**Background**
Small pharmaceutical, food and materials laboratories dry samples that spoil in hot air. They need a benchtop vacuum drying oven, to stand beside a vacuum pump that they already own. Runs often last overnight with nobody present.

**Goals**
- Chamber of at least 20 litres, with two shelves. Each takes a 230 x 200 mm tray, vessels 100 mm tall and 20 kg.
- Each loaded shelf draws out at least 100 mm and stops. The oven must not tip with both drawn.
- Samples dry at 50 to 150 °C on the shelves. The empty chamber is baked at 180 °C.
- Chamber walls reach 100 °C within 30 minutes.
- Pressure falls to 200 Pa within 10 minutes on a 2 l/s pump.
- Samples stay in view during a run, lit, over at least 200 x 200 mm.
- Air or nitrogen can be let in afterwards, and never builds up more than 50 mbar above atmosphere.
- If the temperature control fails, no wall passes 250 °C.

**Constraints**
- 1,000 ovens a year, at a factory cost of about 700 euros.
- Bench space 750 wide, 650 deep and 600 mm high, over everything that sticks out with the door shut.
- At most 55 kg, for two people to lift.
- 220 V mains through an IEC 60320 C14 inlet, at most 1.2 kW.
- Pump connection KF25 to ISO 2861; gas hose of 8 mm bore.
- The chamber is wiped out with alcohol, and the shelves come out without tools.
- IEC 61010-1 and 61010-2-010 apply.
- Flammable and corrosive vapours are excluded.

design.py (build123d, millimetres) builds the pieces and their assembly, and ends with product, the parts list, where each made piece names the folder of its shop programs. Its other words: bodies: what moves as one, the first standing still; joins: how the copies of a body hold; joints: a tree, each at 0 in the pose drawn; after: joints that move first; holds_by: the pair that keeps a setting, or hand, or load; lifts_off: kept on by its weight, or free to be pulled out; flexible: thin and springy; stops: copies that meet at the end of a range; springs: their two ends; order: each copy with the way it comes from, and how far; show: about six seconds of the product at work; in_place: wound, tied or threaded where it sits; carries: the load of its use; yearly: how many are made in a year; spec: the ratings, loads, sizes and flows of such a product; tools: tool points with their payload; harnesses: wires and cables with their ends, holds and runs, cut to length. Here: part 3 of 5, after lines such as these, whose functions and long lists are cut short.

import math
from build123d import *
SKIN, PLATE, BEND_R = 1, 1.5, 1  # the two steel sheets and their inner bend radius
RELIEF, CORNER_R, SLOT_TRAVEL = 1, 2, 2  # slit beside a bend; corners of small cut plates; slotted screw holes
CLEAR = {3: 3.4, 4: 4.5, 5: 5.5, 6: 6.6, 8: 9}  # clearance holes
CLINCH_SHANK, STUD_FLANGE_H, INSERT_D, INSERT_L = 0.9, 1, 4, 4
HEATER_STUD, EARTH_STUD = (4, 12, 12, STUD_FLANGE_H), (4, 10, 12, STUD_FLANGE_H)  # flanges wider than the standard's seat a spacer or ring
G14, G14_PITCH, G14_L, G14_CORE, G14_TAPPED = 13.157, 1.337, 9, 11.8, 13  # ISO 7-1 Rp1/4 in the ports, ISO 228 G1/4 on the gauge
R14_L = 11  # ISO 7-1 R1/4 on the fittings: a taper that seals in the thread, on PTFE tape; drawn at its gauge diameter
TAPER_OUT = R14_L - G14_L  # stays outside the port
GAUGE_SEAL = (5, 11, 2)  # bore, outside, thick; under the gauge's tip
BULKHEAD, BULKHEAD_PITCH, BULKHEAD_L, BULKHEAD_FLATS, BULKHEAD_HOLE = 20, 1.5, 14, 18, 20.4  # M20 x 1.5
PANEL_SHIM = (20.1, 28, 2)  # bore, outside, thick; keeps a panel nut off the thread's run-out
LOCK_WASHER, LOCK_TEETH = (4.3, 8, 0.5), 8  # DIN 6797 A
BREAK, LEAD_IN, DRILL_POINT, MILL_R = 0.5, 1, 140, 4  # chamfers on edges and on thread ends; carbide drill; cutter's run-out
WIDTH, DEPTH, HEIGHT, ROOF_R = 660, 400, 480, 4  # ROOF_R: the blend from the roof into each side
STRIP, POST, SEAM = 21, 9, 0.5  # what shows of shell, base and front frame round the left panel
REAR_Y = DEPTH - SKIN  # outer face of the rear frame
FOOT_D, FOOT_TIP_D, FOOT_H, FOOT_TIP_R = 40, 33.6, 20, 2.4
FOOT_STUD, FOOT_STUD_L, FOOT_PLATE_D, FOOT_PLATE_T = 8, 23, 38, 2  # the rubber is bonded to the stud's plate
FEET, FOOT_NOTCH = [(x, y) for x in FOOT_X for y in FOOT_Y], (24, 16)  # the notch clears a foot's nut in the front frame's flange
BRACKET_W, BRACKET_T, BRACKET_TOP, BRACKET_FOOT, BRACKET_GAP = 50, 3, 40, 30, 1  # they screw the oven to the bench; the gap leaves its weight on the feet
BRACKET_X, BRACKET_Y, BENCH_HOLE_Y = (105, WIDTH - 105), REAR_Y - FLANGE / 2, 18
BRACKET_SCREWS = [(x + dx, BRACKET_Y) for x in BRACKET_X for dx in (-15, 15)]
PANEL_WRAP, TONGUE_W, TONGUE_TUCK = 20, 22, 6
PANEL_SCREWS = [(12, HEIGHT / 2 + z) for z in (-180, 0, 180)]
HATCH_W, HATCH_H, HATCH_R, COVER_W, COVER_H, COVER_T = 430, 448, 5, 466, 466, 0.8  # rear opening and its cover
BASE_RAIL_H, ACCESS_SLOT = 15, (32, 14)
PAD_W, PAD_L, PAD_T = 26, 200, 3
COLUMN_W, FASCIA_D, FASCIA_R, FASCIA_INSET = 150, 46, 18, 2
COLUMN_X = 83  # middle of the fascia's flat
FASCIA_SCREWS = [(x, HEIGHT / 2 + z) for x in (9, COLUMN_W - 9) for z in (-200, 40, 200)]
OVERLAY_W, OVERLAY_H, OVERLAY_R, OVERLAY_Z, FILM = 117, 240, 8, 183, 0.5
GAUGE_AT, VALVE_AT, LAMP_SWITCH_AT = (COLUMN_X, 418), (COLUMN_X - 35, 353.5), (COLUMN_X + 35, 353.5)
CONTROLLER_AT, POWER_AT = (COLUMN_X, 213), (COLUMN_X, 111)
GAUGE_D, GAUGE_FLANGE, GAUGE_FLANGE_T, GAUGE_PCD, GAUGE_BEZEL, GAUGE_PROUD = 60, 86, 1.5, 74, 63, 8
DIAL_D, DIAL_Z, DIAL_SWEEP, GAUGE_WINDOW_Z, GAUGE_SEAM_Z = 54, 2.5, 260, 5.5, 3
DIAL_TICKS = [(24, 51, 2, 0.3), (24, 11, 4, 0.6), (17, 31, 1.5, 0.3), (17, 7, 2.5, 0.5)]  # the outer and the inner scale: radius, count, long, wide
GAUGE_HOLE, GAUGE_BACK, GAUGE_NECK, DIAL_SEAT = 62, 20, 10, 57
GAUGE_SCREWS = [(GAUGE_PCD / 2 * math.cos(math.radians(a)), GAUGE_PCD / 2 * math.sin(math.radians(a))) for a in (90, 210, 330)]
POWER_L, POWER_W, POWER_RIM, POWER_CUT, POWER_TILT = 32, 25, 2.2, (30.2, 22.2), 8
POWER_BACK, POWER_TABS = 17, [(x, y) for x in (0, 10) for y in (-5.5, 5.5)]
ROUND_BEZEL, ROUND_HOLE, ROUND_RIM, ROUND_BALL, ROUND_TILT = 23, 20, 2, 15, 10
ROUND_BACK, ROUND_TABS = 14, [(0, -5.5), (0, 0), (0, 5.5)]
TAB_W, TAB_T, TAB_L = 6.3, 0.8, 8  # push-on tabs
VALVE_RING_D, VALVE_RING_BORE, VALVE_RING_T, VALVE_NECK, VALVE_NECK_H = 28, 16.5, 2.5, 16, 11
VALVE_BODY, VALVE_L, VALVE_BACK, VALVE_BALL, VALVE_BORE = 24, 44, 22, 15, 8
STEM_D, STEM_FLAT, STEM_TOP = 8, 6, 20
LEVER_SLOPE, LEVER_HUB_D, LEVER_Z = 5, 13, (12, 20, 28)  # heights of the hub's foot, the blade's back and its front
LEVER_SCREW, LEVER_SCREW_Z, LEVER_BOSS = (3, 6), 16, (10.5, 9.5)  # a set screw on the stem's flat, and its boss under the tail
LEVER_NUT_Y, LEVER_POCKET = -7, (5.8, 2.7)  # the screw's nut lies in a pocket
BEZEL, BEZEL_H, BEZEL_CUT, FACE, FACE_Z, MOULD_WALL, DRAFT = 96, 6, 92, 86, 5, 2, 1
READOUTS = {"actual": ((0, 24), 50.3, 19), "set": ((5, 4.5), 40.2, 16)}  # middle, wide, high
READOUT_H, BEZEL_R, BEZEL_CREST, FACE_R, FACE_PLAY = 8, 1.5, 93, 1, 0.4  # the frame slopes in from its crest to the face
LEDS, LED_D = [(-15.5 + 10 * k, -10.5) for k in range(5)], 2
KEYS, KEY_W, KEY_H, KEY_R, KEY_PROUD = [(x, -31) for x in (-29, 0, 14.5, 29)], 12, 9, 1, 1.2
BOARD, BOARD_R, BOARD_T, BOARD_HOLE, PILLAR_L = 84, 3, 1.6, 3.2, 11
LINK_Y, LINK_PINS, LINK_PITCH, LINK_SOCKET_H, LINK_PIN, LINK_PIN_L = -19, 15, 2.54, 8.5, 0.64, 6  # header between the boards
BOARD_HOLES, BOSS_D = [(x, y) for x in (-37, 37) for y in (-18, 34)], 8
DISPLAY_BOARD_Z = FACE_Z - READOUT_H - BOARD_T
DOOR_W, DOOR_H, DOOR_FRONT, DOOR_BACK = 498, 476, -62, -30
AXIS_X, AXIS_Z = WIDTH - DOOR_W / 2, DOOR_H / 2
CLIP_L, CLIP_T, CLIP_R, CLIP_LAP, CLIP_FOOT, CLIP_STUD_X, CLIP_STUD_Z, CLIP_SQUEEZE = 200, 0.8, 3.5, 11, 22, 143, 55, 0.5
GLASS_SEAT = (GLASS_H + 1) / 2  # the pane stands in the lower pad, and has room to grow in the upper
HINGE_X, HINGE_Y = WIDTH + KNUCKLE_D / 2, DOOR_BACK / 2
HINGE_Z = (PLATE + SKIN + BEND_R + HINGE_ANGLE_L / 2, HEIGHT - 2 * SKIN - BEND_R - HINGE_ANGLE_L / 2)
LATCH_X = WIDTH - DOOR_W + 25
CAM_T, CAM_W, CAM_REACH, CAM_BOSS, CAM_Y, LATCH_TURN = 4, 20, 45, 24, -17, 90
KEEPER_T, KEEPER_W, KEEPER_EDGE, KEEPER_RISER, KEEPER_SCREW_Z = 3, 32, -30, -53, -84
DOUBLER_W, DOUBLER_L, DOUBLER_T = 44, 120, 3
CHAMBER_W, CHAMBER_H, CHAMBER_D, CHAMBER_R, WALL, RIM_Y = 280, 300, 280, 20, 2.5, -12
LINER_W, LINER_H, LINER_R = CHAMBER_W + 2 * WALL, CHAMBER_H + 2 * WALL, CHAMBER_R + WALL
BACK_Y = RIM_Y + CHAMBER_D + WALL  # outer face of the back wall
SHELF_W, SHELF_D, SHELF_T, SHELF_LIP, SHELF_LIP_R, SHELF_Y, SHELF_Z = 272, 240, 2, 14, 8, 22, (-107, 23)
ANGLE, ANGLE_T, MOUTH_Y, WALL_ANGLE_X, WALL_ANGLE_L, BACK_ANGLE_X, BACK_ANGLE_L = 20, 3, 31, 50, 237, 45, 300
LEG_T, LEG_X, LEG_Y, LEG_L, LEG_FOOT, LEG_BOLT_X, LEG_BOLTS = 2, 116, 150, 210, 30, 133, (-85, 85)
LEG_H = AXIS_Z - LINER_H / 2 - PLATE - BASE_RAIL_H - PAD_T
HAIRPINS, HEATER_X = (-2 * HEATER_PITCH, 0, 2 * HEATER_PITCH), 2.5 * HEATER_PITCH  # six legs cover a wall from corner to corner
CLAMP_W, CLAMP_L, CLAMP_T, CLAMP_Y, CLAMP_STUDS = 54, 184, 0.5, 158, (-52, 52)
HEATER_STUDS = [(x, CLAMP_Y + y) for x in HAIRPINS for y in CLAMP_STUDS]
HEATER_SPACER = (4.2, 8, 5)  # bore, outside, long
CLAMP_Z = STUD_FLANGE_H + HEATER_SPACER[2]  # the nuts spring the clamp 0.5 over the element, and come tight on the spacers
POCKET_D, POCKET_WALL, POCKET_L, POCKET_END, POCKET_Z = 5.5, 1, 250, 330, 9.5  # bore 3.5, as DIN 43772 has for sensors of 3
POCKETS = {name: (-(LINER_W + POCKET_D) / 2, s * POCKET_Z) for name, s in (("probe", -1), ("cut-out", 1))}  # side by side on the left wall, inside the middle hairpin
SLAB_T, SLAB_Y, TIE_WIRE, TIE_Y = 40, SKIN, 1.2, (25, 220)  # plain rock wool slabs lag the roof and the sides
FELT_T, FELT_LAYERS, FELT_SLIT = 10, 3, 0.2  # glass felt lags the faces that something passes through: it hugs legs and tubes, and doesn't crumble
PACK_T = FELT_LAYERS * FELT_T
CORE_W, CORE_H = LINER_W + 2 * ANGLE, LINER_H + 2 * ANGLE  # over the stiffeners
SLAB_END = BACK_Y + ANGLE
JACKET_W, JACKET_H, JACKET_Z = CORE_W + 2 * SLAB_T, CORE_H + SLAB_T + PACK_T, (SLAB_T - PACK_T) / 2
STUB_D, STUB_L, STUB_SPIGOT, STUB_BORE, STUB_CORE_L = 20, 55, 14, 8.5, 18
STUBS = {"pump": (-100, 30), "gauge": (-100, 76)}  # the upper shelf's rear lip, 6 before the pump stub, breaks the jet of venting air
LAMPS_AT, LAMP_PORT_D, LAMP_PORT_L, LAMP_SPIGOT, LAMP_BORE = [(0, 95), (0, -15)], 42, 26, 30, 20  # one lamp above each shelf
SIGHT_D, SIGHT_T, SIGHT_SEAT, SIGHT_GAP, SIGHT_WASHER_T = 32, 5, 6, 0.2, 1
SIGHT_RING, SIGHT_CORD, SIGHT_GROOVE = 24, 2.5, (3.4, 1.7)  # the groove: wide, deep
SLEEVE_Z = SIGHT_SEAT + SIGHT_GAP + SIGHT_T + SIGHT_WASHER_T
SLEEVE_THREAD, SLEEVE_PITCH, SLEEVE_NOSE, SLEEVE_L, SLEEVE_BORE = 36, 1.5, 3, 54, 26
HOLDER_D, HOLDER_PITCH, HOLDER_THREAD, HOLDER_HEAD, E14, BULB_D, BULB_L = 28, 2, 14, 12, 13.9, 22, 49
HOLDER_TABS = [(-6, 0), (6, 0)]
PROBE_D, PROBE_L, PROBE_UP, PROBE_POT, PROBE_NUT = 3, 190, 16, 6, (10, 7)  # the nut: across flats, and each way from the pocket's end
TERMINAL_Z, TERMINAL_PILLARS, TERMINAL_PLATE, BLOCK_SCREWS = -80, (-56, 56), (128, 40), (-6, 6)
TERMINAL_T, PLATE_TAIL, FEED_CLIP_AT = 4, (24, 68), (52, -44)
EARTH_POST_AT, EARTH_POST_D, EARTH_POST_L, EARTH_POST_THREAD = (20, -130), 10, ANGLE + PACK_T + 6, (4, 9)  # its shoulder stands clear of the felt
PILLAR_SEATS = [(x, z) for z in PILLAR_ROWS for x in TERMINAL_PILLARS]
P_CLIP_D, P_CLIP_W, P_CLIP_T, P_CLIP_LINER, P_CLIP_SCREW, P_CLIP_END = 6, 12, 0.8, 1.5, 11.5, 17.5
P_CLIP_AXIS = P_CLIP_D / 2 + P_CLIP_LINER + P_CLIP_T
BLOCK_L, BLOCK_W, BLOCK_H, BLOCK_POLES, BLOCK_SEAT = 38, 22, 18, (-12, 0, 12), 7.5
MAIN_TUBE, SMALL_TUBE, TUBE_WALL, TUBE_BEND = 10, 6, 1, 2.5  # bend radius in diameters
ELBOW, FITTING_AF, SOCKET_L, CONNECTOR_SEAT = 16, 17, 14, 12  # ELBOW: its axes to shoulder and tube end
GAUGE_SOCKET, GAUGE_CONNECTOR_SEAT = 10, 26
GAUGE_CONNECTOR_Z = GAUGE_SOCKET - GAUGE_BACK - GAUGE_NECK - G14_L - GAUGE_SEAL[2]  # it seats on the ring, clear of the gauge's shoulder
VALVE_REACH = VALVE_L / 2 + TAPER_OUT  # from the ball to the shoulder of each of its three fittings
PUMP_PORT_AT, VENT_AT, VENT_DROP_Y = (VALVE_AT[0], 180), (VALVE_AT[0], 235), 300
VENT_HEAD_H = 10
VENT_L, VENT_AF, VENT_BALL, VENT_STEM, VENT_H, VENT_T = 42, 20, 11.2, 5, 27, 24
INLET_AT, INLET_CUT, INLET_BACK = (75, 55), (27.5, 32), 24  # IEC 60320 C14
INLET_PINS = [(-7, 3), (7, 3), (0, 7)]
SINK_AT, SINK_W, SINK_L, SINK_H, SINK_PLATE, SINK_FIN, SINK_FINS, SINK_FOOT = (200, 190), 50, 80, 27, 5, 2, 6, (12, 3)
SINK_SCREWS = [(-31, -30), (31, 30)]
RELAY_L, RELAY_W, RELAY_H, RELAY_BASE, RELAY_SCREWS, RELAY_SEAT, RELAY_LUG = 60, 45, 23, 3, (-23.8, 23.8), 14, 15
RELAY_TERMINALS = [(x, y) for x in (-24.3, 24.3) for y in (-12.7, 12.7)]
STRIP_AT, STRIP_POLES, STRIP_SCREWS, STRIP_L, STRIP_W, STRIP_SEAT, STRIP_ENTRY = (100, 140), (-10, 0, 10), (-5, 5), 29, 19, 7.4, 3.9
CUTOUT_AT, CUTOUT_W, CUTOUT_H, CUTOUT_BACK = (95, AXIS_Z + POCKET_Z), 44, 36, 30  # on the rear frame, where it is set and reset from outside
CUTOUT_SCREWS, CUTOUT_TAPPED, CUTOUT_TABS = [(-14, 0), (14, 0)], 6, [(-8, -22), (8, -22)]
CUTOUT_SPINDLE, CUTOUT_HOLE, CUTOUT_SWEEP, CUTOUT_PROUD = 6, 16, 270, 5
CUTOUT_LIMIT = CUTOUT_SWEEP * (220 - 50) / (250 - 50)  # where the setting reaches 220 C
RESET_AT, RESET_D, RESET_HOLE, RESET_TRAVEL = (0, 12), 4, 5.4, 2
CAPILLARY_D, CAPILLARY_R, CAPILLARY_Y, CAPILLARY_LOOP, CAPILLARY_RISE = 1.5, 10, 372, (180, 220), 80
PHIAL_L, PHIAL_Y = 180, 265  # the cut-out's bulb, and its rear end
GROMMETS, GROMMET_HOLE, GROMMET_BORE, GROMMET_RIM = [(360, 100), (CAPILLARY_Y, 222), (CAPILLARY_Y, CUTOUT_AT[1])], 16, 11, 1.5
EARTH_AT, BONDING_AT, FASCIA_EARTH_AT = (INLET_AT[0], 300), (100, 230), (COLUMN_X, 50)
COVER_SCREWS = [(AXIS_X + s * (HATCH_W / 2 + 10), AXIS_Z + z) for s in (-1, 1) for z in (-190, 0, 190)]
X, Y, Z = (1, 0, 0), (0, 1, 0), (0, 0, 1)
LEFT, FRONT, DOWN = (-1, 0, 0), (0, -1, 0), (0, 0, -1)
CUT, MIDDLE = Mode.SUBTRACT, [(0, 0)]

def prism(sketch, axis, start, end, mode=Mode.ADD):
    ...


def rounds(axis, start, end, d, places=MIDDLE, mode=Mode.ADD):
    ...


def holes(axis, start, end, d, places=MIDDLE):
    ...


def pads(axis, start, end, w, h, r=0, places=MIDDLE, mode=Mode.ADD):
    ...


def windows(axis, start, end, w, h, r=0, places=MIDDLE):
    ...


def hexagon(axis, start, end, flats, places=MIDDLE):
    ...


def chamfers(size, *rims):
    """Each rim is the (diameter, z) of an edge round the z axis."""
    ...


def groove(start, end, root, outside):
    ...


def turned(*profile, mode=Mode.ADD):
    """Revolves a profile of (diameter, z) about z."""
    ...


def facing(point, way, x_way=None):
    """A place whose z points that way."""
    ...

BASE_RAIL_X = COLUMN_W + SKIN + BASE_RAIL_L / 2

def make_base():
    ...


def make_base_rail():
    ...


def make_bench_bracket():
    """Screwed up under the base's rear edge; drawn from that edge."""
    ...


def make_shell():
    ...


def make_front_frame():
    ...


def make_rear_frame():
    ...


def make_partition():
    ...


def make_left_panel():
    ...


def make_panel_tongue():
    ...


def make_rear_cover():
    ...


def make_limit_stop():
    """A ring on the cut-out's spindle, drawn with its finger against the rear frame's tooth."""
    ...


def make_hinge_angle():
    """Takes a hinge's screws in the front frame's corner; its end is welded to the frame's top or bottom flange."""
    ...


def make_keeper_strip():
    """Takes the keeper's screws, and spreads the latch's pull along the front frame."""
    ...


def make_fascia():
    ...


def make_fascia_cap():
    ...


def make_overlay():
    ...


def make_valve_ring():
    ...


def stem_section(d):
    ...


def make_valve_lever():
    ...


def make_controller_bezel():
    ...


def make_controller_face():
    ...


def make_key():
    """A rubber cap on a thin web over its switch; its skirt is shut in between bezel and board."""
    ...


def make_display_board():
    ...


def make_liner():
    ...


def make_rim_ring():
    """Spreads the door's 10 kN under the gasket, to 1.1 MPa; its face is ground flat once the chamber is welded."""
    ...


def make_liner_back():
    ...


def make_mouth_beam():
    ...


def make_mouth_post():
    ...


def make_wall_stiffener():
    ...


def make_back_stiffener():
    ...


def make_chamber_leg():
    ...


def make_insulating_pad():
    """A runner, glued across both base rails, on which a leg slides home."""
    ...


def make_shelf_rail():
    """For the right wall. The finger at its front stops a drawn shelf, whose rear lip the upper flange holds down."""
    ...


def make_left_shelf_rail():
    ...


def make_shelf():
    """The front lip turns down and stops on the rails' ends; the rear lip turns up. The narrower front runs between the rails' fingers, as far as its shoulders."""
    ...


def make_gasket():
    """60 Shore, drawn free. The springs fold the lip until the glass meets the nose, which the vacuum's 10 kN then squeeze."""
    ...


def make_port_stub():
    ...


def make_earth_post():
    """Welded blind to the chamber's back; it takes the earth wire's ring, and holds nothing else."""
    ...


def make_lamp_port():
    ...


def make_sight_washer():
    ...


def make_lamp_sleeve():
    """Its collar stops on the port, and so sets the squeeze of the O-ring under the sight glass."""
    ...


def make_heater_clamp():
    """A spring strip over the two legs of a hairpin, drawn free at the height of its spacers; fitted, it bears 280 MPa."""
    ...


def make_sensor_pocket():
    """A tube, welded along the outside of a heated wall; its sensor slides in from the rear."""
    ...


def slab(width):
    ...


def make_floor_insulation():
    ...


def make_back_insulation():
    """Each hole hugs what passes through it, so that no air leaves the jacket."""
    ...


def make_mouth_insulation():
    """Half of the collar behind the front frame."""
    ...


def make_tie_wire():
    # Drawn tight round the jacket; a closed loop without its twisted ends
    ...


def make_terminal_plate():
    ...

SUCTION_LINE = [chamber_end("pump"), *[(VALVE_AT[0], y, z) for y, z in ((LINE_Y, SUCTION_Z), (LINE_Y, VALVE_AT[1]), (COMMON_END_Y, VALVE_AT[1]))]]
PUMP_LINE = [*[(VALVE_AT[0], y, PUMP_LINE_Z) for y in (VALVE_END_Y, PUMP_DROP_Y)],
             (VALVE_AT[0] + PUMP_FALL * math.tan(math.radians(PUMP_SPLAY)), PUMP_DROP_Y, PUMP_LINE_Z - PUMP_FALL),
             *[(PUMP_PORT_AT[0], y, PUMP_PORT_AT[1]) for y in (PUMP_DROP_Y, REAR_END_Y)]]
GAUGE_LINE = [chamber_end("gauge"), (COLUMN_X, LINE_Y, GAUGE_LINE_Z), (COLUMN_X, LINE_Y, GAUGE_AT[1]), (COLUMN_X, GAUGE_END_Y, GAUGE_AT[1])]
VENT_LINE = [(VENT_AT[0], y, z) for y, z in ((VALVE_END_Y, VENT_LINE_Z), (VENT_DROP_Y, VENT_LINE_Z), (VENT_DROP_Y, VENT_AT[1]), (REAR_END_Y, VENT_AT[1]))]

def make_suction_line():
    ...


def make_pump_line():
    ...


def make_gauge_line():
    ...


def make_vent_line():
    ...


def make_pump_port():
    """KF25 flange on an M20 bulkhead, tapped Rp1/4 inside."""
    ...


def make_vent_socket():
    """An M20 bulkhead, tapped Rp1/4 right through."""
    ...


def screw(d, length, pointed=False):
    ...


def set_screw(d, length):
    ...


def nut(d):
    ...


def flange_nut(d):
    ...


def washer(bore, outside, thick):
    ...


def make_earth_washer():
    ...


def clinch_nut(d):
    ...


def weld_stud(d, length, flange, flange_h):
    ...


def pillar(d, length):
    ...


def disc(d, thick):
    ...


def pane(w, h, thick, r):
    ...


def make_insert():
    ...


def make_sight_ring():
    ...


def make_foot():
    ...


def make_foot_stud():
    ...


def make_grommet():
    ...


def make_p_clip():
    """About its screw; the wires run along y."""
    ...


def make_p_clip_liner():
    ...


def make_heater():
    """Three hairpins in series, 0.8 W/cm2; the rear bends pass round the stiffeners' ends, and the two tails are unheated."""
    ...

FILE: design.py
def make_cutout():
    with BuildPart() as cutout:
        pads(Z, -CUTOUT_BACK, 0, CUTOUT_W, CUTOUT_H, CORNER_R)
        holes(Z, -CUTOUT_TAPPED, 0, 4, CUTOUT_SCREWS)
        holes(Z, -CUTOUT_TAPPED, 0, CUTOUT_SPINDLE + 0.1)
        holes(Z, -CUTOUT_TAPPED - RESET_TRAVEL, 0, RESET_D + 0.1, [RESET_AT])
        holes(X, -CUTOUT_W / 2, 0, CAPILLARY_D, [(0, CAPILLARY_Y - REAR_Y + SKIN)])
        pads(Y, -CUTOUT_H / 2 - TAB_L, -CUTOUT_H / 2, TAB_T, TAB_W, places=CUTOUT_TABS)
    return cutout.part


def make_cutout_spindle():
    with BuildPart() as spindle:
        rounds(Z, -CUTOUT_TAPPED, CUTOUT_PROUD, CUTOUT_SPINDLE)
        windows(Z, CUTOUT_PROUD - 2, CUTOUT_PROUD, 1, CUTOUT_SPINDLE)
    return spindle.part


def make_cutout_button():
    with BuildPart() as button:
        rounds(Z, -CUTOUT_TAPPED, CUTOUT_PROUD, RESET_D)
        chamfers(BREAK, (RESET_D, CUTOUT_PROUD))
    return button.part


def make_cutout_capillary():
    """In the cabinet's coordinates; its loop gives the length that draws the bulb out of its pocket."""
    x, z, (near, far) = AXIS_X + POCKETS["cut-out"][0], CUTOUT_AT[1], CAPILLARY_LOOP
    corners = [CUTOUT_AT, (near, z), (near, z + CAPILLARY_RISE), (far, z + CAPILLARY_RISE), (far, z), (x, z)]
    with BuildPart() as capillary:
        with BuildLine() as path:
            FilletPolyline((x, PHIAL_Y, z), *[(u, CAPILLARY_Y, v) for u, v in corners[::-1]], radius=CAPILLARY_R)
        with BuildSketch(Plane((x, PHIAL_Y, z), z_dir=Y)):
            Circle(CAPILLARY_D / 2)
        sweep(path=path.wire())
        rounds(Y, PHIAL_Y - PHIAL_L, PHIAL_Y, PROBE_D, [(x, z)])
    return capillary.part


def make_probe():
    across, reach = PROBE_NUT
    with BuildPart() as probe:
        hexagon(Z, -reach, reach, across)
        holes(Z, -reach, 0, POCKET_D)
        rounds(Z, -PROBE_L, 0, PROBE_D)
        rounds(Z, reach, PROBE_UP, PROBE_POT)
    return probe.part


def make_lamp_holder():
    with BuildPart() as holder:
        rounds(Z, -HOLDER_THREAD, 0, HOLDER_D)
        rounds(Z, 0, HOLDER_HEAD, HOLDER_D + 6)
        holes(Z, -HOLDER_THREAD, 4, E14)
        pads(Z, HOLDER_HEAD, HOLDER_HEAD + TAB_L, TAB_T, TAB_W, places=HOLDER_TABS)
    return holder.part


def make_bulb_cap():
    with BuildPart() as cap:
        turned((0, 0), (4.8, 0), (4.8, 1.5), (10.4, 5), (E14, 5), (E14, 18), (15, 23), (14.2, 23), (13.2, 20), (0, 20))
    return cap.part


def make_bulb():
    with BuildPart() as bulb:
        with BuildSketch(Plane.XZ):
            for t, mode in ((0, Mode.ADD), (0.7, CUT)):
                r, crown = BULB_D / 2 - t, BULB_L - BULB_D / 2
                with BuildLine():
                    Polyline((0, BULB_L - t), (0, 20 + t), (6.4 - t, 20 + t), (6.8 - t, 25), (r, 31), (r, crown))
                    CenterArc((0, crown), r, 0, 90)
                make_face(mode=mode)
        revolve(axis=Axis.Z)
    return bulb.part


def make_ceramic_block():
    fixings = [(x, 0) for x in BLOCK_SCREWS]
    with BuildPart() as body:
        pads(Z, 0, BLOCK_H, BLOCK_L, BLOCK_W, 2)
        holes(Z, 0, BLOCK_H, CLEAR[3], fixings)
        holes(Z, BLOCK_SEAT, BLOCK_H, 6.5, fixings)
        holes(Y, -BLOCK_W, BLOCK_W, 4.5, [(x, BLOCK_SEAT) for x in BLOCK_POLES])
        holes(Z, BLOCK_H - 4, BLOCK_H, 5.5, [(x, y) for x in BLOCK_POLES for y in (-6, 6)])
    return body.part


def make_terminal_strip():
    towers = [(x, y) for x in STRIP_POLES for y in (-4.8, 4.8)]
    with BuildPart() as strip:
        pads(Z, 0, STRIP_SEAT, STRIP_L, STRIP_W)
        rounds(Z, STRIP_SEAT, 15.5, 6.9, towers)
        holes(Z, 14, 15.5, 5.3, towers)
        holes(Y, -STRIP_W, STRIP_W, 3.5, [(x, STRIP_ENTRY) for x in STRIP_POLES])
        holes(Z, 0, STRIP_SEAT, 3.2, [(x, 0) for x in STRIP_SCREWS])
    return strip.part


def make_heat_sink():
    foot_w, foot_t = SINK_FOOT
    with BuildPart() as sink:
        with BuildSketch(Plane.XZ):
            with Locations((0, SINK_H)):
                Rectangle(SINK_W, SINK_PLATE, align=(Align.CENTER, Align.MAX))
                with GridLocations((SINK_W - SINK_FIN) / (SINK_FINS - 1), 0, SINK_FINS, 1):
                    Rectangle(SINK_FIN, SINK_H - foot_t, align=(Align.CENTER, Align.MAX))
            with GridLocations(SINK_W + foot_w - SINK_FIN, 0, 2, 1):
                Rectangle(foot_w + SINK_FIN, foot_t, align=(Align.CENTER, Align.MIN))
        extrude(amount=SINK_L / 2, both=True)
        holes(Z, 0, foot_t, CLEAR[4], SINK_SCREWS)
        holes(Z, SINK_H - SINK_PLATE, SINK_H, 4, [(0, y) for y in RELAY_SCREWS])  # tapped M4
    return sink.part


def make_relay_base():
    with BuildPart() as base:
        pads(Z, 0, RELAY_BASE, RELAY_L, RELAY_W, 2)
        holes(Z, 0, RELAY_BASE, CLEAR[4], [(x, 0) for x in RELAY_SCREWS])
    return base.part


def make_relay():
    with BuildPart() as relay:
        pads(Z, RELAY_BASE, RELAY_H, RELAY_L - 1, RELAY_W - 1, 2)
        fillet(relay.faces().sort_by(Axis.Z)[-1].edges(), 0.8)
        windows(Z, RELAY_BASE, RELAY_H, 23, 10, 4, [(-RELAY_L / 2, 0), (RELAY_L / 2, 0)])
        windows(Z, RELAY_SEAT, RELAY_H, 12, 11, places=RELAY_TERMINALS)
    return relay.part


def make_relay_terminals():
    head = RELAY_LUG + TAB_T
    with BuildPart() as terminals:
        pads(Z, RELAY_SEAT, RELAY_LUG, 10, 9, places=RELAY_TERMINALS)
        for d, pair in ((4, RELAY_TERMINALS[:2]), (3, RELAY_TERMINALS[2:])):  # load, control
            rounds(Z, RELAY_LUG, head, d, pair)
            rounds(Z, head, head + 0.7 * d, 2 * d, pair)
    return terminals.part


def snap_wings(half, width):
    """Two barbs that spring out behind the panel."""
    with BuildSketch() as wings:
        Polygon((half - 1, -SKIN), (half - 1, -SKIN - 8), (half + 0.6, -SKIN), align=None)
        mirror(about=Plane.YZ)
    prism(wings.sketch, Y, -width / 2, width / 2)


def make_inlet():
    w, h = INLET_CUT
    with BuildPart() as inlet:
        pads(Z, 0, 3, 31, 36, 2)
        pads(Z, -INLET_BACK, 0, w - 0.4, h - 0.4, 2)
        snap_wings(w / 2, 8)
        with BuildSketch(Plane.XY.offset(3)) as mouth:
            with Locations((0, 5)):
                Rectangle(24.6, 16.6)
            chamfer(mouth.vertices().group_by(Axis.Y)[-1], 5)
        extrude(amount=-16.5, mode=CUT)
        pads(Z, -14, 1.5, 2, 4, places=INLET_PINS)
        pads(Z, -INLET_BACK - TAB_L, -INLET_BACK, TAB_T, TAB_W, places=INLET_PINS)
        pads(Z, 3, 3.6, 23, 7, 1, [(0, -10.2)])  # fuse drawer
    return inlet.part


def make_power_switch():
    l, w = POWER_CUT
    with BuildPart() as housing:
        pads(Z, 0, POWER_RIM, POWER_L, POWER_W, 1)
        chamfer(housing.faces().sort_by(Axis.Z)[-1].edges(), 0.5)
        pads(Z, -POWER_BACK, 0, l - 0.3, w - 0.3)
        snap_wings(l / 2, 10)
        windows(Z, -6, POWER_RIM, 21.4, 17.3)
        holes(Y, -10, 10, 1.3, [(0, POWER_RIM / 2)])
        pads(Z, -POWER_BACK - TAB_L, -POWER_BACK, TAB_T, TAB_W, places=POWER_TABS)
    return housing.part


def make_power_rocker():
    """Level, about its pivot."""
    with BuildPart() as rocker:
        with BuildSketch(Plane.XZ):
            Circle(10.5)
            Polygon((-11, -2), (11, -2), (11, 4.6), (0, 3), (-11, 4.6), align=None, mode=Mode.INTERSECT)
        extrude(amount=8.5, both=True)
        rounds(Y, -9.9, 9.9, 1.2)
    return rocker.part


def make_lamp_switch():
    with BuildPart() as body:
        rounds(Z, 0, ROUND_RIM, ROUND_BEZEL)
        fillet(body.edges().sort_by(Axis.Z)[-1], ROUND_RIM / 2)
        rounds(Z, -ROUND_BACK, 0, ROUND_HOLE - 0.3)
        snap_wings(ROUND_HOLE / 2, 5)
        Sphere(ROUND_BALL / 2 + 0.2, mode=CUT)
        pads(Z, -ROUND_BACK - TAB_L, -ROUND_BACK, 4.8, TAB_T, places=ROUND_TABS)
    return body.part


def make_lamp_rocker():
    r = ROUND_BALL / 2
    with BuildPart() as rocker:
        Sphere(r)
        with BuildSketch(Plane.YZ):
            Polygon((-r - 1, -r / 2), (r + 1, -r / 2), (r + 1, 4), (0, 2.5), (-r - 1, 4), align=None)
        extrude(amount=ROUND_BALL, both=True, mode=Mode.INTERSECT)
    return rocker.part


def make_gauge_case():
    shoulder = -GAUGE_BACK - GAUGE_NECK
    with BuildPart() as case:
        rounds(Z, 0, GAUGE_PROUD, GAUGE_BEZEL)
        fillet(case.edges().sort_by(Axis.Z)[-1], 3)
        groove(0, GAUGE_SEAM_Z, GAUGE_D, GAUGE_FLANGE)  # the seam under the rolled ring
        rounds(Z, 0, GAUGE_FLANGE_T, GAUGE_FLANGE)
        rounds(Z, -GAUGE_BACK, 0, GAUGE_D)
        pads(Z, shoulder, -GAUGE_BACK, 14, 14)
        rounds(Z, shoulder - G14_L, shoulder, G14)
        holes(Z, shoulder - G14_L, -GAUGE_BACK, 3)
        holes(Z, DIAL_Z, GAUGE_PROUD, DIAL_D)
        holes(Z, DIAL_Z, DIAL_Z + FILM, DIAL_SEAT)
        holes(Z, GAUGE_WINDOW_Z, GAUGE_WINDOW_Z + PLATE, DIAL_SEAT)  # the bezel is rolled over the window
        holes(Z, 0, GAUGE_FLANGE_T, CLEAR[3], GAUGE_SCREWS)
    return case.part


def make_gauge_dial():
    with BuildPart() as dial:
        rounds(Z, 0, FILM, DIAL_SEAT)
        rounds(Z, FILM, 2.5, 1.5)  # the pointer's arbor
        rounds(Z, FILM, 0.9, 3, [(-4.5, -14), (4.5, -14)])
        with BuildSketch(Plane.XY.offset(FILM)):
            for radius, ticks, length, width in DIAL_TICKS:
                with PolarLocations(radius, ticks, 90 - DIAL_SWEEP / 2, DIAL_SWEEP, endpoint=True):
                    Rectangle(length, width, align=(Align.MAX, Align.CENTER))
        extrude(amount=-0.3, mode=CUT)
    return dial.part


def make_gauge_pointer():
    with BuildPart() as pointer:
        with BuildSketch():
            Polygon((-3, -10), (3, -10), (1, -2), (0.3, 21), (-0.3, 21), (-1, -2), align=None)
        extrude(amount=FILM)
        rounds(Z, 0, 2 * FILM, 5.6)  # the hub
        holes(Z, 0, 2 * FILM, 1.6)
    return pointer.part


def make_vacuum_valve():
    """The chamber is on the rear port, the pump on the upper and the air inlet on the lower."""
    axis, rear = [(0, -VALVE_BACK)], -VALVE_BACK - VALVE_L / 2
    with BuildPart() as body:
        pads(Z, -VALVE_BACK - VALVE_BODY / 2, -SKIN, VALVE_BODY, VALVE_L, 2)
        rounds(Z, -SKIN, VALVE_NECK_H, VALVE_NECK)
        rounds(Z, rear, -VALVE_BACK, STUB_D)
        holes(Y, -VALVE_L / 2, VALVE_L / 2, VALVE_BORE, axis)
        holes(Y, -VALVE_L / 2, G14_L + 1 - VALVE_L / 2, G14, axis)
        holes(Y, VALVE_L / 2 - G14_L - 1, VALVE_L / 2, G14, axis)
        holes(Z, rear, -VALVE_BACK, VALVE_BORE)
        holes(Z, rear, rear + G14_L + 1, G14)
        with Locations((0, 0, -VALVE_BACK)):
            Sphere(VALVE_BALL / 2 + 0.05, mode=CUT)
        holes(Z, -VALVE_BACK, VALVE_NECK_H, STEM_D + 0.1)
    return body.part


def make_valve_ball():
    """Its passage is an L: to the pump as drawn, shut after a quarter turn, to the air after a half."""
    with BuildPart() as ball:
        with Locations((0, 0, -VALVE_BACK)):
            Sphere(VALVE_BALL / 2)
        rounds(Z, -VALVE_BACK, LEVER_Z[0], STEM_D)
        prism(stem_section(STEM_D), Z, LEVER_Z[0], STEM_TOP)
        with BuildLine(Plane.YZ) as passage:
            Polyline((0, -VALVE_BACK - VALVE_BALL), (0, -VALVE_BACK), (VALVE_BALL, -VALVE_BACK))
        with BuildSketch(Plane.XY.offset(-VALVE_BACK - VALVE_BALL)):
            Circle(VALVE_BORE / 2)
        sweep(path=passage.line, transition=Transition.RIGHT, mode=CUT)
    return ball.part


def make_vent_valve():
    end = VENT_L / 2
    with BuildPart() as body:
        rounds(X, -end, 0, G14)
        rounds(X, R14_L - end, end, VENT_AF - 1)
        hexagon(X, R14_L - end, R14_L + 4 - end, VENT_AF)
        hexagon(X, end - G14_L - 2, end, VENT_AF)
        rounds(Z, 0, VENT_H - 10.3, 2 * VENT_STEM)
        holes(X, -end, end, SMALL_TUBE)
        holes(X, end - G14_L - 1, end, G14)
        Sphere(VENT_BALL / 2 + 0.05, rotation=(0, 0, 90), mode=CUT)
        holes(Z, 0, VENT_H, VENT_STEM + 0.1)
    return body.part


def make_vent_handle():
    with BuildPart() as handle:
        Sphere(VENT_BALL / 2, rotation=(0, 0, 90))
        rounds(Z, 0, VENT_H - 10, VENT_STEM)
        holes(X, -VENT_BALL, VENT_BALL, SMALL_TUBE)
        with BuildSketch(Plane.XY.offset(VENT_H - 10)):
            Circle(VENT_STEM)
            SlotOverall(VENT_T, 5.5)
        extrude(amount=10)
    return handle.part


def make_hose_barb():
    barbs = [point for z in (10, 14.5, 19, 23.5) for point in ((7.8, z), (9, z))]
    with BuildPart() as barb:
        turned((0, 0), (7.8, 0), *barbs, (7.8, 28), (0, 28))
        rounds(Z, -R14_L, 0, G14)
        hexagon(Z, 0, 6, FITTING_AF)
        holes(Z, -R14_L, 28, SMALL_TUBE)
    return barb.part


def tube_end(axis, seat, d, places=MIDDLE):
    """The nut and socket of a compression fitting; the tube ends at seat."""
    rounds(axis, 0, seat + SOCKET_L, d + 5, places)
    hexagon(axis, seat + 2, seat + SOCKET_L, d + 7, places)
    holes(axis, seat, seat + SOCKET_L, d, places)


def elbow(d):
    """It is screwed tight on its tape, and on within one turn until it faces its tube."""
    outlet = [(0, ELBOW)]
    with BuildPart() as fitting:
        rounds(Z, -R14_L, ELBOW / 2, G14)
        pads(Z, ELBOW / 2, 1.5 * ELBOW, ELBOW, ELBOW, 3)
        tube_end(X, ELBOW, d, outlet)
        holes(Z, -R14_L, ELBOW + d / 2, d - 1.5)
        holes(X, 0, ELBOW, d - 2 * TUBE_WALL, outlet)
    return fitting.part


def connector(d):
    with BuildPart() as fitting:
        rounds(Z, -R14_L, 0, G14)
        hexagon(Z, 0, 6, FITTING_AF)
        tube_end(Z, CONNECTOR_SEAT, d)
        holes(Z, -R14_L, CONNECTOR_SEAT, d - 2 * TUBE_WALL)
    return fitting.part


def make_gauge_connector():
    with BuildPart() as fitting:
        hexagon(Z, 0, 17, FITTING_AF)
        tube_end(Z, GAUGE_CONNECTOR_SEAT, SMALL_TUBE)
        holes(Z, 0, GAUGE_SOCKET, G14)
        holes(Z, 0, GAUGE_CONNECTOR_SEAT, SMALL_TUBE - 2 * TUBE_WALL)
    return fitting.part


def readout(name):
    _, w, h = READOUTS[name]
    return pane(w, h, READOUT_H, 0)


def segments(name):
    """Four seven-segment digits on a readout's face."""
    _, w, h = READOUTS[name]
    tall, wide, bar = 0.7 * h, 0.15 * w, 0.08 * h
    with BuildPart() as digits:
        with BuildSketch():
            with GridLocations(w / 4, 0, 4, 1):
                with GridLocations(0, (tall - bar) / 2, 1, 3):
                    Rectangle(wide - 2.4 * bar, bar)
                with GridLocations(wide - bar, tall / 2, 2, 2):
                    Rectangle(bar, tall / 2 - bar)
        extrude(amount=0.2)
    return digits.part


LINK_PLACES = [(LINK_PITCH * (k - LINK_PINS // 2), 0) for k in range(LINK_PINS)]


def make_board_socket():
    with BuildPart() as socket:
        pads(Z, 0, LINK_SOCKET_H, LINK_PINS * LINK_PITCH, LINK_PITCH)
        windows(Z, LINK_SOCKET_H - LINK_PIN_L - SEAM, LINK_SOCKET_H, 0.9, 0.9, places=LINK_PLACES)
    return socket.part


def make_board_header():
    bar = PILLAR_L - LINK_SOCKET_H
    with BuildPart() as header:
        pads(Z, 0, bar, LINK_PINS * LINK_PITCH, LINK_PITCH)
        pads(Z, bar, bar + LINK_PIN_L, LINK_PIN, LINK_PIN, places=LINK_PLACES)
    return header.part


def make_led():
    with BuildPart() as led:
        rounds(Z, 0, 4, 3.8)
        rounds(Z, 4, READOUT_H + FILM, LED_D)
    return led.part


# ======== Places

CABINET = Pos(0, 0, FOOT_H)
CENTRE = CABINET * Pos(AXIS_X, 0, AXIS_Z)
FLIP, BOTH_WAYS = Rot(0, 180, 0), (Rot(0, 0, 0), Rot(0, 0, 180))
DOOR_INSIDE = DOOR_FRONT + PLATE


def up(z, at=(0, 0)):
    return Pos(*at, z)

def on_fascia(at, y=-FASCIA_D):
    return CABINET * facing((at[0], y, at[1]), FRONT)


def on_rear(at, y=REAR_Y):
    return CABINET * facing((at[0], y, at[1]), Y, LEFT)


def on_axis(at, y):
    return CENTRE * facing((at[0], y, at[1]), Y, LEFT)


def on_partition(at):
    return CABINET * facing((COLUMN_W, *at), LEFT, FRONT)


def on_right(at, x):
    return CABINET * facing((x, *at), X)


WALLS = [CENTRE * Rot(0, 90 * k, 0) * up((LINER_H, LINER_W)[k % 2] / 2) for k in range(4)]  # roof, right, floor, left
GAUGE, VALVE, CONTROLLER, POWER, LAMP_SWITCH = map(on_fascia, (GAUGE_AT, VALVE_AT, CONTROLLER_AT, POWER_AT, LAMP_SWITCH_AT))
LATCH = on_fascia((LATCH_X, AXIS_Z), DOOR_FRONT)
HINGES = [CABINET * Pos(HINGE_X, HINGE_Y, z) for z in HINGE_Z]
GLASS_EDGES = [CENTRE * turn * up(GLASS_SEAT) for turn in (Rot(0, 0, 0), FLIP)]
CLIPS = [on_axis((0, 0), DOOR_INSIDE) * turn * Pos(CLIP_STUD_X, 0) for turn in BOTH_WAYS]
CLIP_STUDS = [clip * Pos(0, s * CLIP_STUD_Z) for clip in CLIPS for s in (-1, 1)]
LEG_SEATS = [CABINET * Pos(AXIS_X + s * LEG_BOLT_X, LEG_Y + y, PLATE + BASE_RAIL_H) for s in (1, -1) for y in LEG_BOLTS]
STUB_ENDS = {name: on_axis(at, BACK_Y + STUB_L + TAPER_OUT) for name, at in STUBS.items()}
PROBE, CUTOUT = on_axis(POCKETS["probe"], POCKET_END), on_rear(CUTOUT_AT, REAR_Y - SKIN)
LAMPS = [on_axis(at, BACK_Y) for at in LAMPS_AT]
BULBS = [lamp * up(SLEEVE_Z + SLEEVE_L + 4) * FLIP for lamp in LAMPS]
PILLARS = [on_axis(at, SLAB_END) for at in PILLAR_SEATS]
TERMINALS = on_axis((0, TERMINAL_Z), SLAB_END + PACK_T)
BLOCK, EARTH_POST = TERMINALS * up(TERMINAL_T), on_axis(EARTH_POST_AT, BACK_Y)
PLATE_SEATS = [BLOCK * Pos(-x, 0) for x in TERMINAL_PILLARS]
PILLAR_CLIPS = [seat * up(PACK_T) * turn for seat, turn in zip(PILLARS[2:], 2 * BOTH_WAYS[::-1])]  # left and right in turn
P_CLIPS = [TERMINALS * up(TERMINAL_T, FEED_CLIP_AT) * Rot(0, 0, 90), *PILLAR_CLIPS]
P_CLIP_BORES = [clip * facing((-P_CLIP_SCREW, 0, P_CLIP_AXIS), Y) for clip in P_CLIPS]
SINK, MAINS_STRIP = on_partition(SINK_AT), on_partition(STRIP_AT)
RELAY = SINK * up(SINK_H) * Rot(0, 0, 90)  # load terminals down
VENT = CABINET * facing((VENT_AT[0], REAR_Y + VENT_HEAD_H + VENT_L / 2 - G14_L, VENT_AT[1]), Z, Y)
VALVE_PORTS = {name: CABINET * facing((VALVE_AT[0], VALVE_BACK - FASCIA_D, VALVE_AT[1]), way, outlet) * up(VALVE_REACH)
               for name, way, outlet in (("chamber", Y, X), ("pump", Z, Y), ("air", DOWN, Y))}
PUMP_CONNECTOR, VENT_CONNECTOR = (on_fascia(at, REAR_Y - BULKHEAD_L - TAPER_OUT) for at in (PUMP_PORT_AT, VENT_AT))
BARB = VENT * facing((VENT_L / 2 + TAPER_OUT, 0, 0), X)
EARTH_STUDS = [CABINET * up(PLATE, EARTH_AT), CABINET * up(PLATE, BONDING_AT), on_rear(FASCIA_EARTH_AT, SKIN - FASCIA_D)]
EARTH_FACES = [*[stud * up(STUD_FLANGE_H) for stud in EARTH_STUDS], EARTH_POST * up(EARTH_POST_L)]
EARTH_SEATS = [face * up(rings * TAB_T) for face, rings in zip(EARTH_FACES, (1, 2, 1, 1))]
COVER_SEATS = [on_rear(at) * up(t) for places, t in ((COVER_SCREWS, COVER_T), (PANEL_SCREWS, SKIN)) for at in places]
PANEL_SEATS = [on_fascia(at, REAR_Y - SKIN) for at in (PUMP_PORT_AT, VENT_AT)]
CAM_Z, BOARD_TOP = DOOR_FRONT - CAM_Y - CAM_T, DISPLAY_BOARD_Z + BOARD_T


def copies(piece, places):
    return [place * piece for place in places]


if __name__ == "__main__":
    key = make_key()
    assembly = Compound(children=[
        CABINET * make_base(),  # Base-1
        *copies(make_base_rail(), [CABINET * Pos(BASE_RAIL_X, LEG_Y + y, PLATE) * Rot(0, 0, -90) for y in LEG_BOLTS]),  # Base rail
        CABINET * make_front_frame(),  # Front frame-1
        CABINET * make_partition(),  # Partition-1
        CABINET * make_rear_frame(),  # Rear frame-1
        CABINET * make_shell(),  # Shell-1
        *copies(make_hinge_angle(), [CABINET * Pos(WIDTH - 2 * SKIN, SKIN, z) for z in HINGE_Z]),  # Hinge angle
        on_rear((LATCH_X, AXIS_Z + KEEPER_SCREW_Z), SKIN) * make_keeper_strip(),  # Keeper strip-1
        CABINET * make_left_panel(),  # Left panel-1
        on_right((POST - TONGUE_TUCK + TONGUE_W / 2, HEIGHT / 2), SKIN) * make_panel_tongue(),  # Panel tongue-1
        CENTRE * Pos(0, REAR_Y) * make_rear_cover(),  # Rear cover-1
        *copies(clinch_nut(4), [on_fascia(at, REAR_Y - SKIN) for at in COVER_SCREWS + PANEL_SCREWS]),  # Cover nut
        *copies(make_earth_washer(), COVER_SEATS),  # Cover washer
        *copies(screw(4, 6), [seat * up(LOCK_WASHER[2]) for seat in COVER_SEATS]),  # Cover screw
        *copies(flange_nut(FOOT_STUD), [CABINET * up(PLATE, at) for at in FEET]),  # Foot nut
        *copies(make_foot(), [CABINET * up(0, at) for at in FEET]),  # Foot
        *copies(make_foot_stud(), [CABINET * up(0, at) for at in FEET]),  # Foot stud
        *copies(make_bench_bracket(), [CABINET * Pos(x, DEPTH) for x in BRACKET_X]),  # Bench bracket
        *copies(clinch_nut(4), [CABINET * up(PLATE + SKIN, at) for at in BRACKET_SCREWS]),  # Bracket nut
        *copies(screw(4, 8), [CABINET * up(-BRACKET_T, at) * FLIP for at in BRACKET_SCREWS]),  # Bracket screw

        CENTRE * make_liner(),  # Liner-1
        CENTRE * make_rim_ring(),  # Rim ring-1
        CENTRE * Pos(0, BACK_Y) * make_liner_back(),  # Liner back-1
        *copies(make_mouth_beam(), [wall * Pos(0, MOUTH_Y) * Rot(0, 0, -90) for wall in WALLS[0::2]]),  # Mouth beam
        *copies(make_mouth_post(), [wall * Pos(0, MOUTH_Y) * Rot(0, 0, -90) for wall in WALLS[1::2]]),  # Mouth post
        *copies(make_wall_stiffener(), [wall * Pos(0, MOUTH_Y + WALL_ANGLE_L / 2) * turn * Pos(-WALL_ANGLE_X, 0) for wall in WALLS for turn in BOTH_WAYS]),  # Wall stiffener
        *copies(make_back_stiffener(), [on_axis((0, 0), BACK_Y) * turn * Pos(BACK_ANGLE_X, 0) for turn in BOTH_WAYS]),  # Back stiffener
        *copies(make_chamber_leg(), [CENTRE * Pos(0, LEG_Y, -LINER_H / 2 - LEG_H) * turn * Pos(LEG_X, 0) for turn in BOTH_WAYS]),  # Chamber leg
        *copies(clinch_nut(6), [seat * up(PAD_T + LEG_T) for seat in LEG_SEATS]),  # Leg nut
        *copies(make_insulating_pad(), [CABINET * Pos(AXIS_X + s * LEG_BOLT_X, LEG_Y, PLATE + BASE_RAIL_H) for s in (1, -1)]),  # Insulating pad
        *copies(screw(6, 12), [seat * up(-PLATE) * FLIP for seat in LEG_SEATS]),  # Leg screw
        *copies(make_shelf_rail(), [CENTRE * Pos(CHAMBER_W / 2, 0, z - SHELF_T) for z in SHELF_Z]),  # Shelf rail
        *copies(make_left_shelf_rail(), [CENTRE * Pos(-CHAMBER_W / 2, 0, z - SHELF_T) for z in SHELF_Z]),  # Left shelf rail
        *copies(make_shelf(), [CENTRE * Pos(0, SHELF_Y, z) for z in SHELF_Z]),  # Shelf
        CENTRE * make_gasket(),  # Gasket-1
        *copies(make_port_stub(), [on_axis(at, BACK_Y) for at in STUBS.values()]),  # Port stub
        EARTH_POST * make_earth_post(),  # Earth post-1
        *copies(make_sensor_pocket(), [on_axis(at, POCKET_END) for at in POCKETS.values()]),  # Sensor pocket
        PROBE * make_probe(),  # Temperature probe-1
        *copies(make_lamp_port(), LAMPS),  # Lamp port
        *copies(make_sight_ring(), [lamp * up(SIGHT_SEAT + (SIGHT_GAP - SIGHT_GROOVE[1]) / 2) for lamp in LAMPS]),  # Sight O-ring
        *copies(disc(SIGHT_D, SIGHT_T), [lamp * up(SIGHT_SEAT + SIGHT_GAP) for lamp in LAMPS]),  # Sight glass
        *copies(make_sight_washer(), [lamp * up(SLEEVE_Z - SIGHT_WASHER_T) for lamp in LAMPS]),  # Sight washer
        *copies(make_lamp_sleeve(), [lamp * up(SLEEVE_Z) for lamp in LAMPS]),  # Lamp sleeve
        *copies(make_lamp_holder(), [lamp * up(SLEEVE_Z + SLEEVE_L) for lamp in LAMPS]),  # Lamp holder
        *copies(make_bulb_cap(), BULBS),  # Bulb cap
        *copies(make_bulb(), BULBS),  # Bulb

        *copies(make_heater(), WALLS),  # Heater
        *copies(make_heater_clamp(), [wall * up(CLAMP_Z, (x, CLAMP_Y)) for wall in WALLS for x in HAIRPINS]),  # Heater clamp
        *copies(weld_stud(*HEATER_STUD), [wall * up(0, at) for wall in WALLS for at in HEATER_STUDS]),  # Heater stud
        *copies(washer(*HEATER_SPACER), [wall * up(STUD_FLANGE_H, at) for wall in WALLS for at in HEATER_STUDS]),  # Heater spacer
        *copies(flange_nut(4), [wall * up(CLAMP_Z + CLAMP_T, at) for wall in WALLS for at in HEATER_STUDS]),  # Heater nut
        *copies(make_mouth_insulation(), [CENTRE * Pos(0, SLAB_Y) * turn for turn in (Rot(0, 0, 0), FLIP)]),  # Mouth insulation
        WALLS[0] * up(ANGLE) * slab(JACKET_W),  # Roof insulation-1
        *copies(make_floor_insulation(), [WALLS[2] * up(ANGLE + k * FELT_T) for k in range(FELT_LAYERS)]),  # Floor insulation
        *copies(slab(CORE_H + PACK_T), [up(-PACK_T / 2) * wall * up(ANGLE) for wall in WALLS[1::2]]),  # Side insulation
        *copies(make_back_insulation(), [CENTRE * Pos(0, SLAB_END + k * FELT_T) for k in range(FELT_LAYERS)]),  # Back insulation
        *copies(make_tie_wire(), [CENTRE * Pos(0, y, JACKET_Z) for y in TIE_Y]),  # Tie wire
        *copies(pillar(4, PACK_T), PILLARS),  # Terminal pillar
        TERMINALS * make_terminal_plate(),  # Terminal plate-1
        BLOCK * make_ceramic_block(),  # Ceramic terminal block-1
        *copies(screw(3, 12), [BLOCK * Pos(x, 0, BLOCK_SEAT) for x in BLOCK_SCREWS]),  # Block screw
        *copies(make_earth_washer(), PLATE_SEATS),  # Plate washer
        *copies(screw(4, 10), [seat * up(LOCK_WASHER[2]) for seat in PLATE_SEATS]),  # Plate screw
        *copies(make_p_clip(), P_CLIPS),  # P-clip
        *copies(make_p_clip_liner(), [bore * up(-P_CLIP_W / 2) for bore in P_CLIP_BORES]),  # P-clip liner
        *copies(screw(4, 8), [clip * up(2 * P_CLIP_T) for clip in P_CLIPS]),  # P-clip screw

        *copies(elbow(MAIN_TUBE), [STUB_ENDS["pump"], VALVE_PORTS["pump"]]),  # Main elbow
        *copies(elbow(SMALL_TUBE), [STUB_ENDS["gauge"], VALVE_PORTS["air"]]),  # Small elbow
        CABINET * Pos(SUCTION_LINE[0]) * make_suction_line(),  # Suction line-1
        CABINET * Pos(PUMP_LINE[0]) * make_pump_line(),  # Pump line-1
        CABINET * Pos(GAUGE_LINE[0]) * make_gauge_line(),  # Gauge line-1
        CABINET * Pos(VENT_LINE[0]) * make_vent_line(),  # Vent line-1
        on_rear(PUMP_PORT_AT) * make_pump_port(),  # Pump port-1
        *copies(connector(MAIN_TUBE), [PUMP_CONNECTOR, VALVE_PORTS["chamber"]]),  # Pump connector
        VENT_CONNECTOR * connector(SMALL_TUBE),  # Vent connector-1
        on_rear(VENT_AT) * make_vent_socket(),  # Vent socket-1
        *copies(washer(*PANEL_SHIM), PANEL_SEATS),  # Panel shim
        *copies(nut(BULKHEAD), [*[seat * up(PANEL_SHIM[2]) for seat in PANEL_SEATS], LATCH * up(-PLATE - DOUBLER_T) * FLIP]),  # Panel nut
        VENT * make_vent_valve(),  # Vent valve-1
        VENT * make_vent_handle(),  # Vent handle-1
        BARB * make_hose_barb(),  # Hose barb-1

        on_rear(INLET_AT) * make_inlet(),  # Mains inlet-1
        CUTOUT * make_cutout(),  # Thermal cut-out-1
        CUTOUT * make_cutout_spindle(),  # Cut-out spindle-1
        CUTOUT * up(0, RESET_AT) * make_cutout_button(),  # Cut-out button-1
        CUTOUT * Rot(0, 0, -CUTOUT_LIMIT) * make_limit_stop(),  # Limit stop-1
        CABINET * make_cutout_capillary(),  # Cut-out capillary-1
        *copies(screw(4, 6), [CUTOUT * up(SKIN, at) for at in CUTOUT_SCREWS]),  # Cut-out screw
        SINK * make_heat_sink(),  # Heat sink-1
        *copies(clinch_nut(4), [SINK * up(-SKIN, at) * FLIP for at in SINK_SCREWS]),  # Sink nut
        *copies(screw(4, 8), [SINK * up(SINK_FOOT[1], at) for at in SINK_SCREWS]),  # Sink screw
        RELAY * make_relay_base(),  # Relay base-1
        RELAY * make_relay(),  # Solid state relay-1
        RELAY * make_relay_terminals(),  # Relay terminals-1
        *copies(screw(4, 8), [RELAY * Pos(x, 0, RELAY_BASE) for x in RELAY_SCREWS]),  # Relay screw
        MAINS_STRIP * make_terminal_strip(),  # Terminal strip-1
        *copies(clinch_nut(3), [MAINS_STRIP * Pos(x, 0, -SKIN) * FLIP for x in STRIP_SCREWS]),  # Strip nut
        *copies(screw(3, 10), [MAINS_STRIP * Pos(x, 0, STRIP_SEAT) for x in STRIP_SCREWS]),  # Strip screw
        *copies(make_grommet(), map(on_partition, GROMMETS)),  # Grommet
        *copies(weld_stud(*EARTH_STUD), EARTH_STUDS),  # Earth stud
        *copies(make_earth_washer(), EARTH_SEATS),  # Earth washer
        *copies(nut(4), [seat * up(LOCK_WASHER[2]) for seat in EARTH_SEATS]),  # Earth nut

        CABINET * make_fascia(),  # Fascia-1
        *copies(make_fascia_cap(), [CABINET * up(z) for z in (FASCIA_INSET, HEIGHT - FASCIA_INSET - SKIN)]),  # Fascia cap
        *copies(clinch_nut(4), [on_fascia(at, -SKIN) for at in FASCIA_SCREWS]),  # Fascia nut
        *copies(screw(4, 6), [on_rear(at, SKIN) for at in FASCIA_SCREWS]),  # Fascia screw
        on_fascia((COLUMN_X, OVERLAY_Z)) * make_overlay(),  # Overlay-1
        GAUGE * make_gauge_case(),  # Vacuum gauge-1
        GAUGE * up(DIAL_Z) * make_gauge_dial(),  # Gauge dial-1
        GAUGE * up(DIAL_Z + 3 * FILM) * Rot(0, 0, -DIAL_SWEEP / 2) * make_gauge_pointer(),  # Gauge pointer-1
        GAUGE * up(GAUGE_WINDOW_Z) * disc(DIAL_SEAT, PLATE),  # Gauge window-1
        *copies(clinch_nut(3), [GAUGE * up(-SKIN, at) * FLIP for at in GAUGE_SCREWS]),  # Gauge nut
        *copies(screw(3, 6), [GAUGE * up(GAUGE_FLANGE_T, at) for at in GAUGE_SCREWS]),  # Gauge screw
        GAUGE * up(GAUGE_CONNECTOR_Z) * FLIP * make_gauge_connector(),  # Gauge connector-1
        GAUGE * up(-GAUGE_BACK - GAUGE_NECK - G14_L) * FLIP * washer(*GAUGE_SEAL),  # Gauge sealing ring-1
        VALVE * make_vacuum_valve(),  # Vacuum valve-1
        VALVE * make_valve_ball(),  # Valve ball-1
        VALVE * make_valve_ring(),  # Valve ring-1
        VALVE * up(VALVE_RING_T) * nut(VALVE_NECK),  # Valve nut-1
        VALVE * make_valve_lever(),  # Valve lever-1
        VALVE * facing((0, -STEM_FLAT / 2 - LEVER_SCREW[1], LEVER_SCREW_Z), FRONT) * set_screw(*LEVER_SCREW),  # Lever screw-1
        VALVE * facing((0, LEVER_NUT_Y, LEVER_SCREW_Z), Y, Z) * nut(3),  # Lever nut-1
        POWER * make_power_switch(),  # Power switch-1
        POWER * up(POWER_RIM / 2) * Rot(0, POWER_TILT, 0) * make_power_rocker(),  # Power rocker-1
        LAMP_SWITCH * make_lamp_switch(),  # Lamp switch-1
        LAMP_SWITCH * Rot(ROUND_TILT, 0, 0) * make_lamp_rocker(),  # Lamp rocker-1

        CONTROLLER * make_controller_bezel(),  # Controller bezel-1
        CONTROLLER * up(FACE_Z) * make_controller_face(),  # Controller face-1
        *copies(make_insert(), [CONTROLLER * up(BOARD_TOP, at) * FLIP for at in BOARD_HOLES]),  # Bezel insert
        CONTROLLER * up(BOARD_TOP, KEYS[0]) * key,  # Set key-1
        *copies(key, [CONTROLLER * up(BOARD_TOP, at) for at in KEYS[1:]]),  # Arrow key
        CONTROLLER * up(DISPLAY_BOARD_Z) * make_display_board(),  # Display board-1
        CONTROLLER * up(BOARD_TOP, READOUTS["actual"][0]) * readout("actual"),  # Upper display-1
        CONTROLLER * up(FACE_Z, READOUTS["actual"][0]) * segments("actual"),  # Upper digits-1
        CONTROLLER * up(BOARD_TOP, READOUTS["set"][0]) * readout("set"),  # Lower display-1
        CONTROLLER * up(FACE_Z, READOUTS["set"][0]) * segments("set"),  # Lower digits-1
        *copies(make_led(), [CONTROLLER * up(BOARD_TOP, at) for at in LEDS]),  # Status LED
        *copies(pillar(3, PILLAR_L), [CONTROLLER * up(DISPLAY_BOARD_Z, at) * FLIP for at in BOARD_HOLES]),  # Board pillar
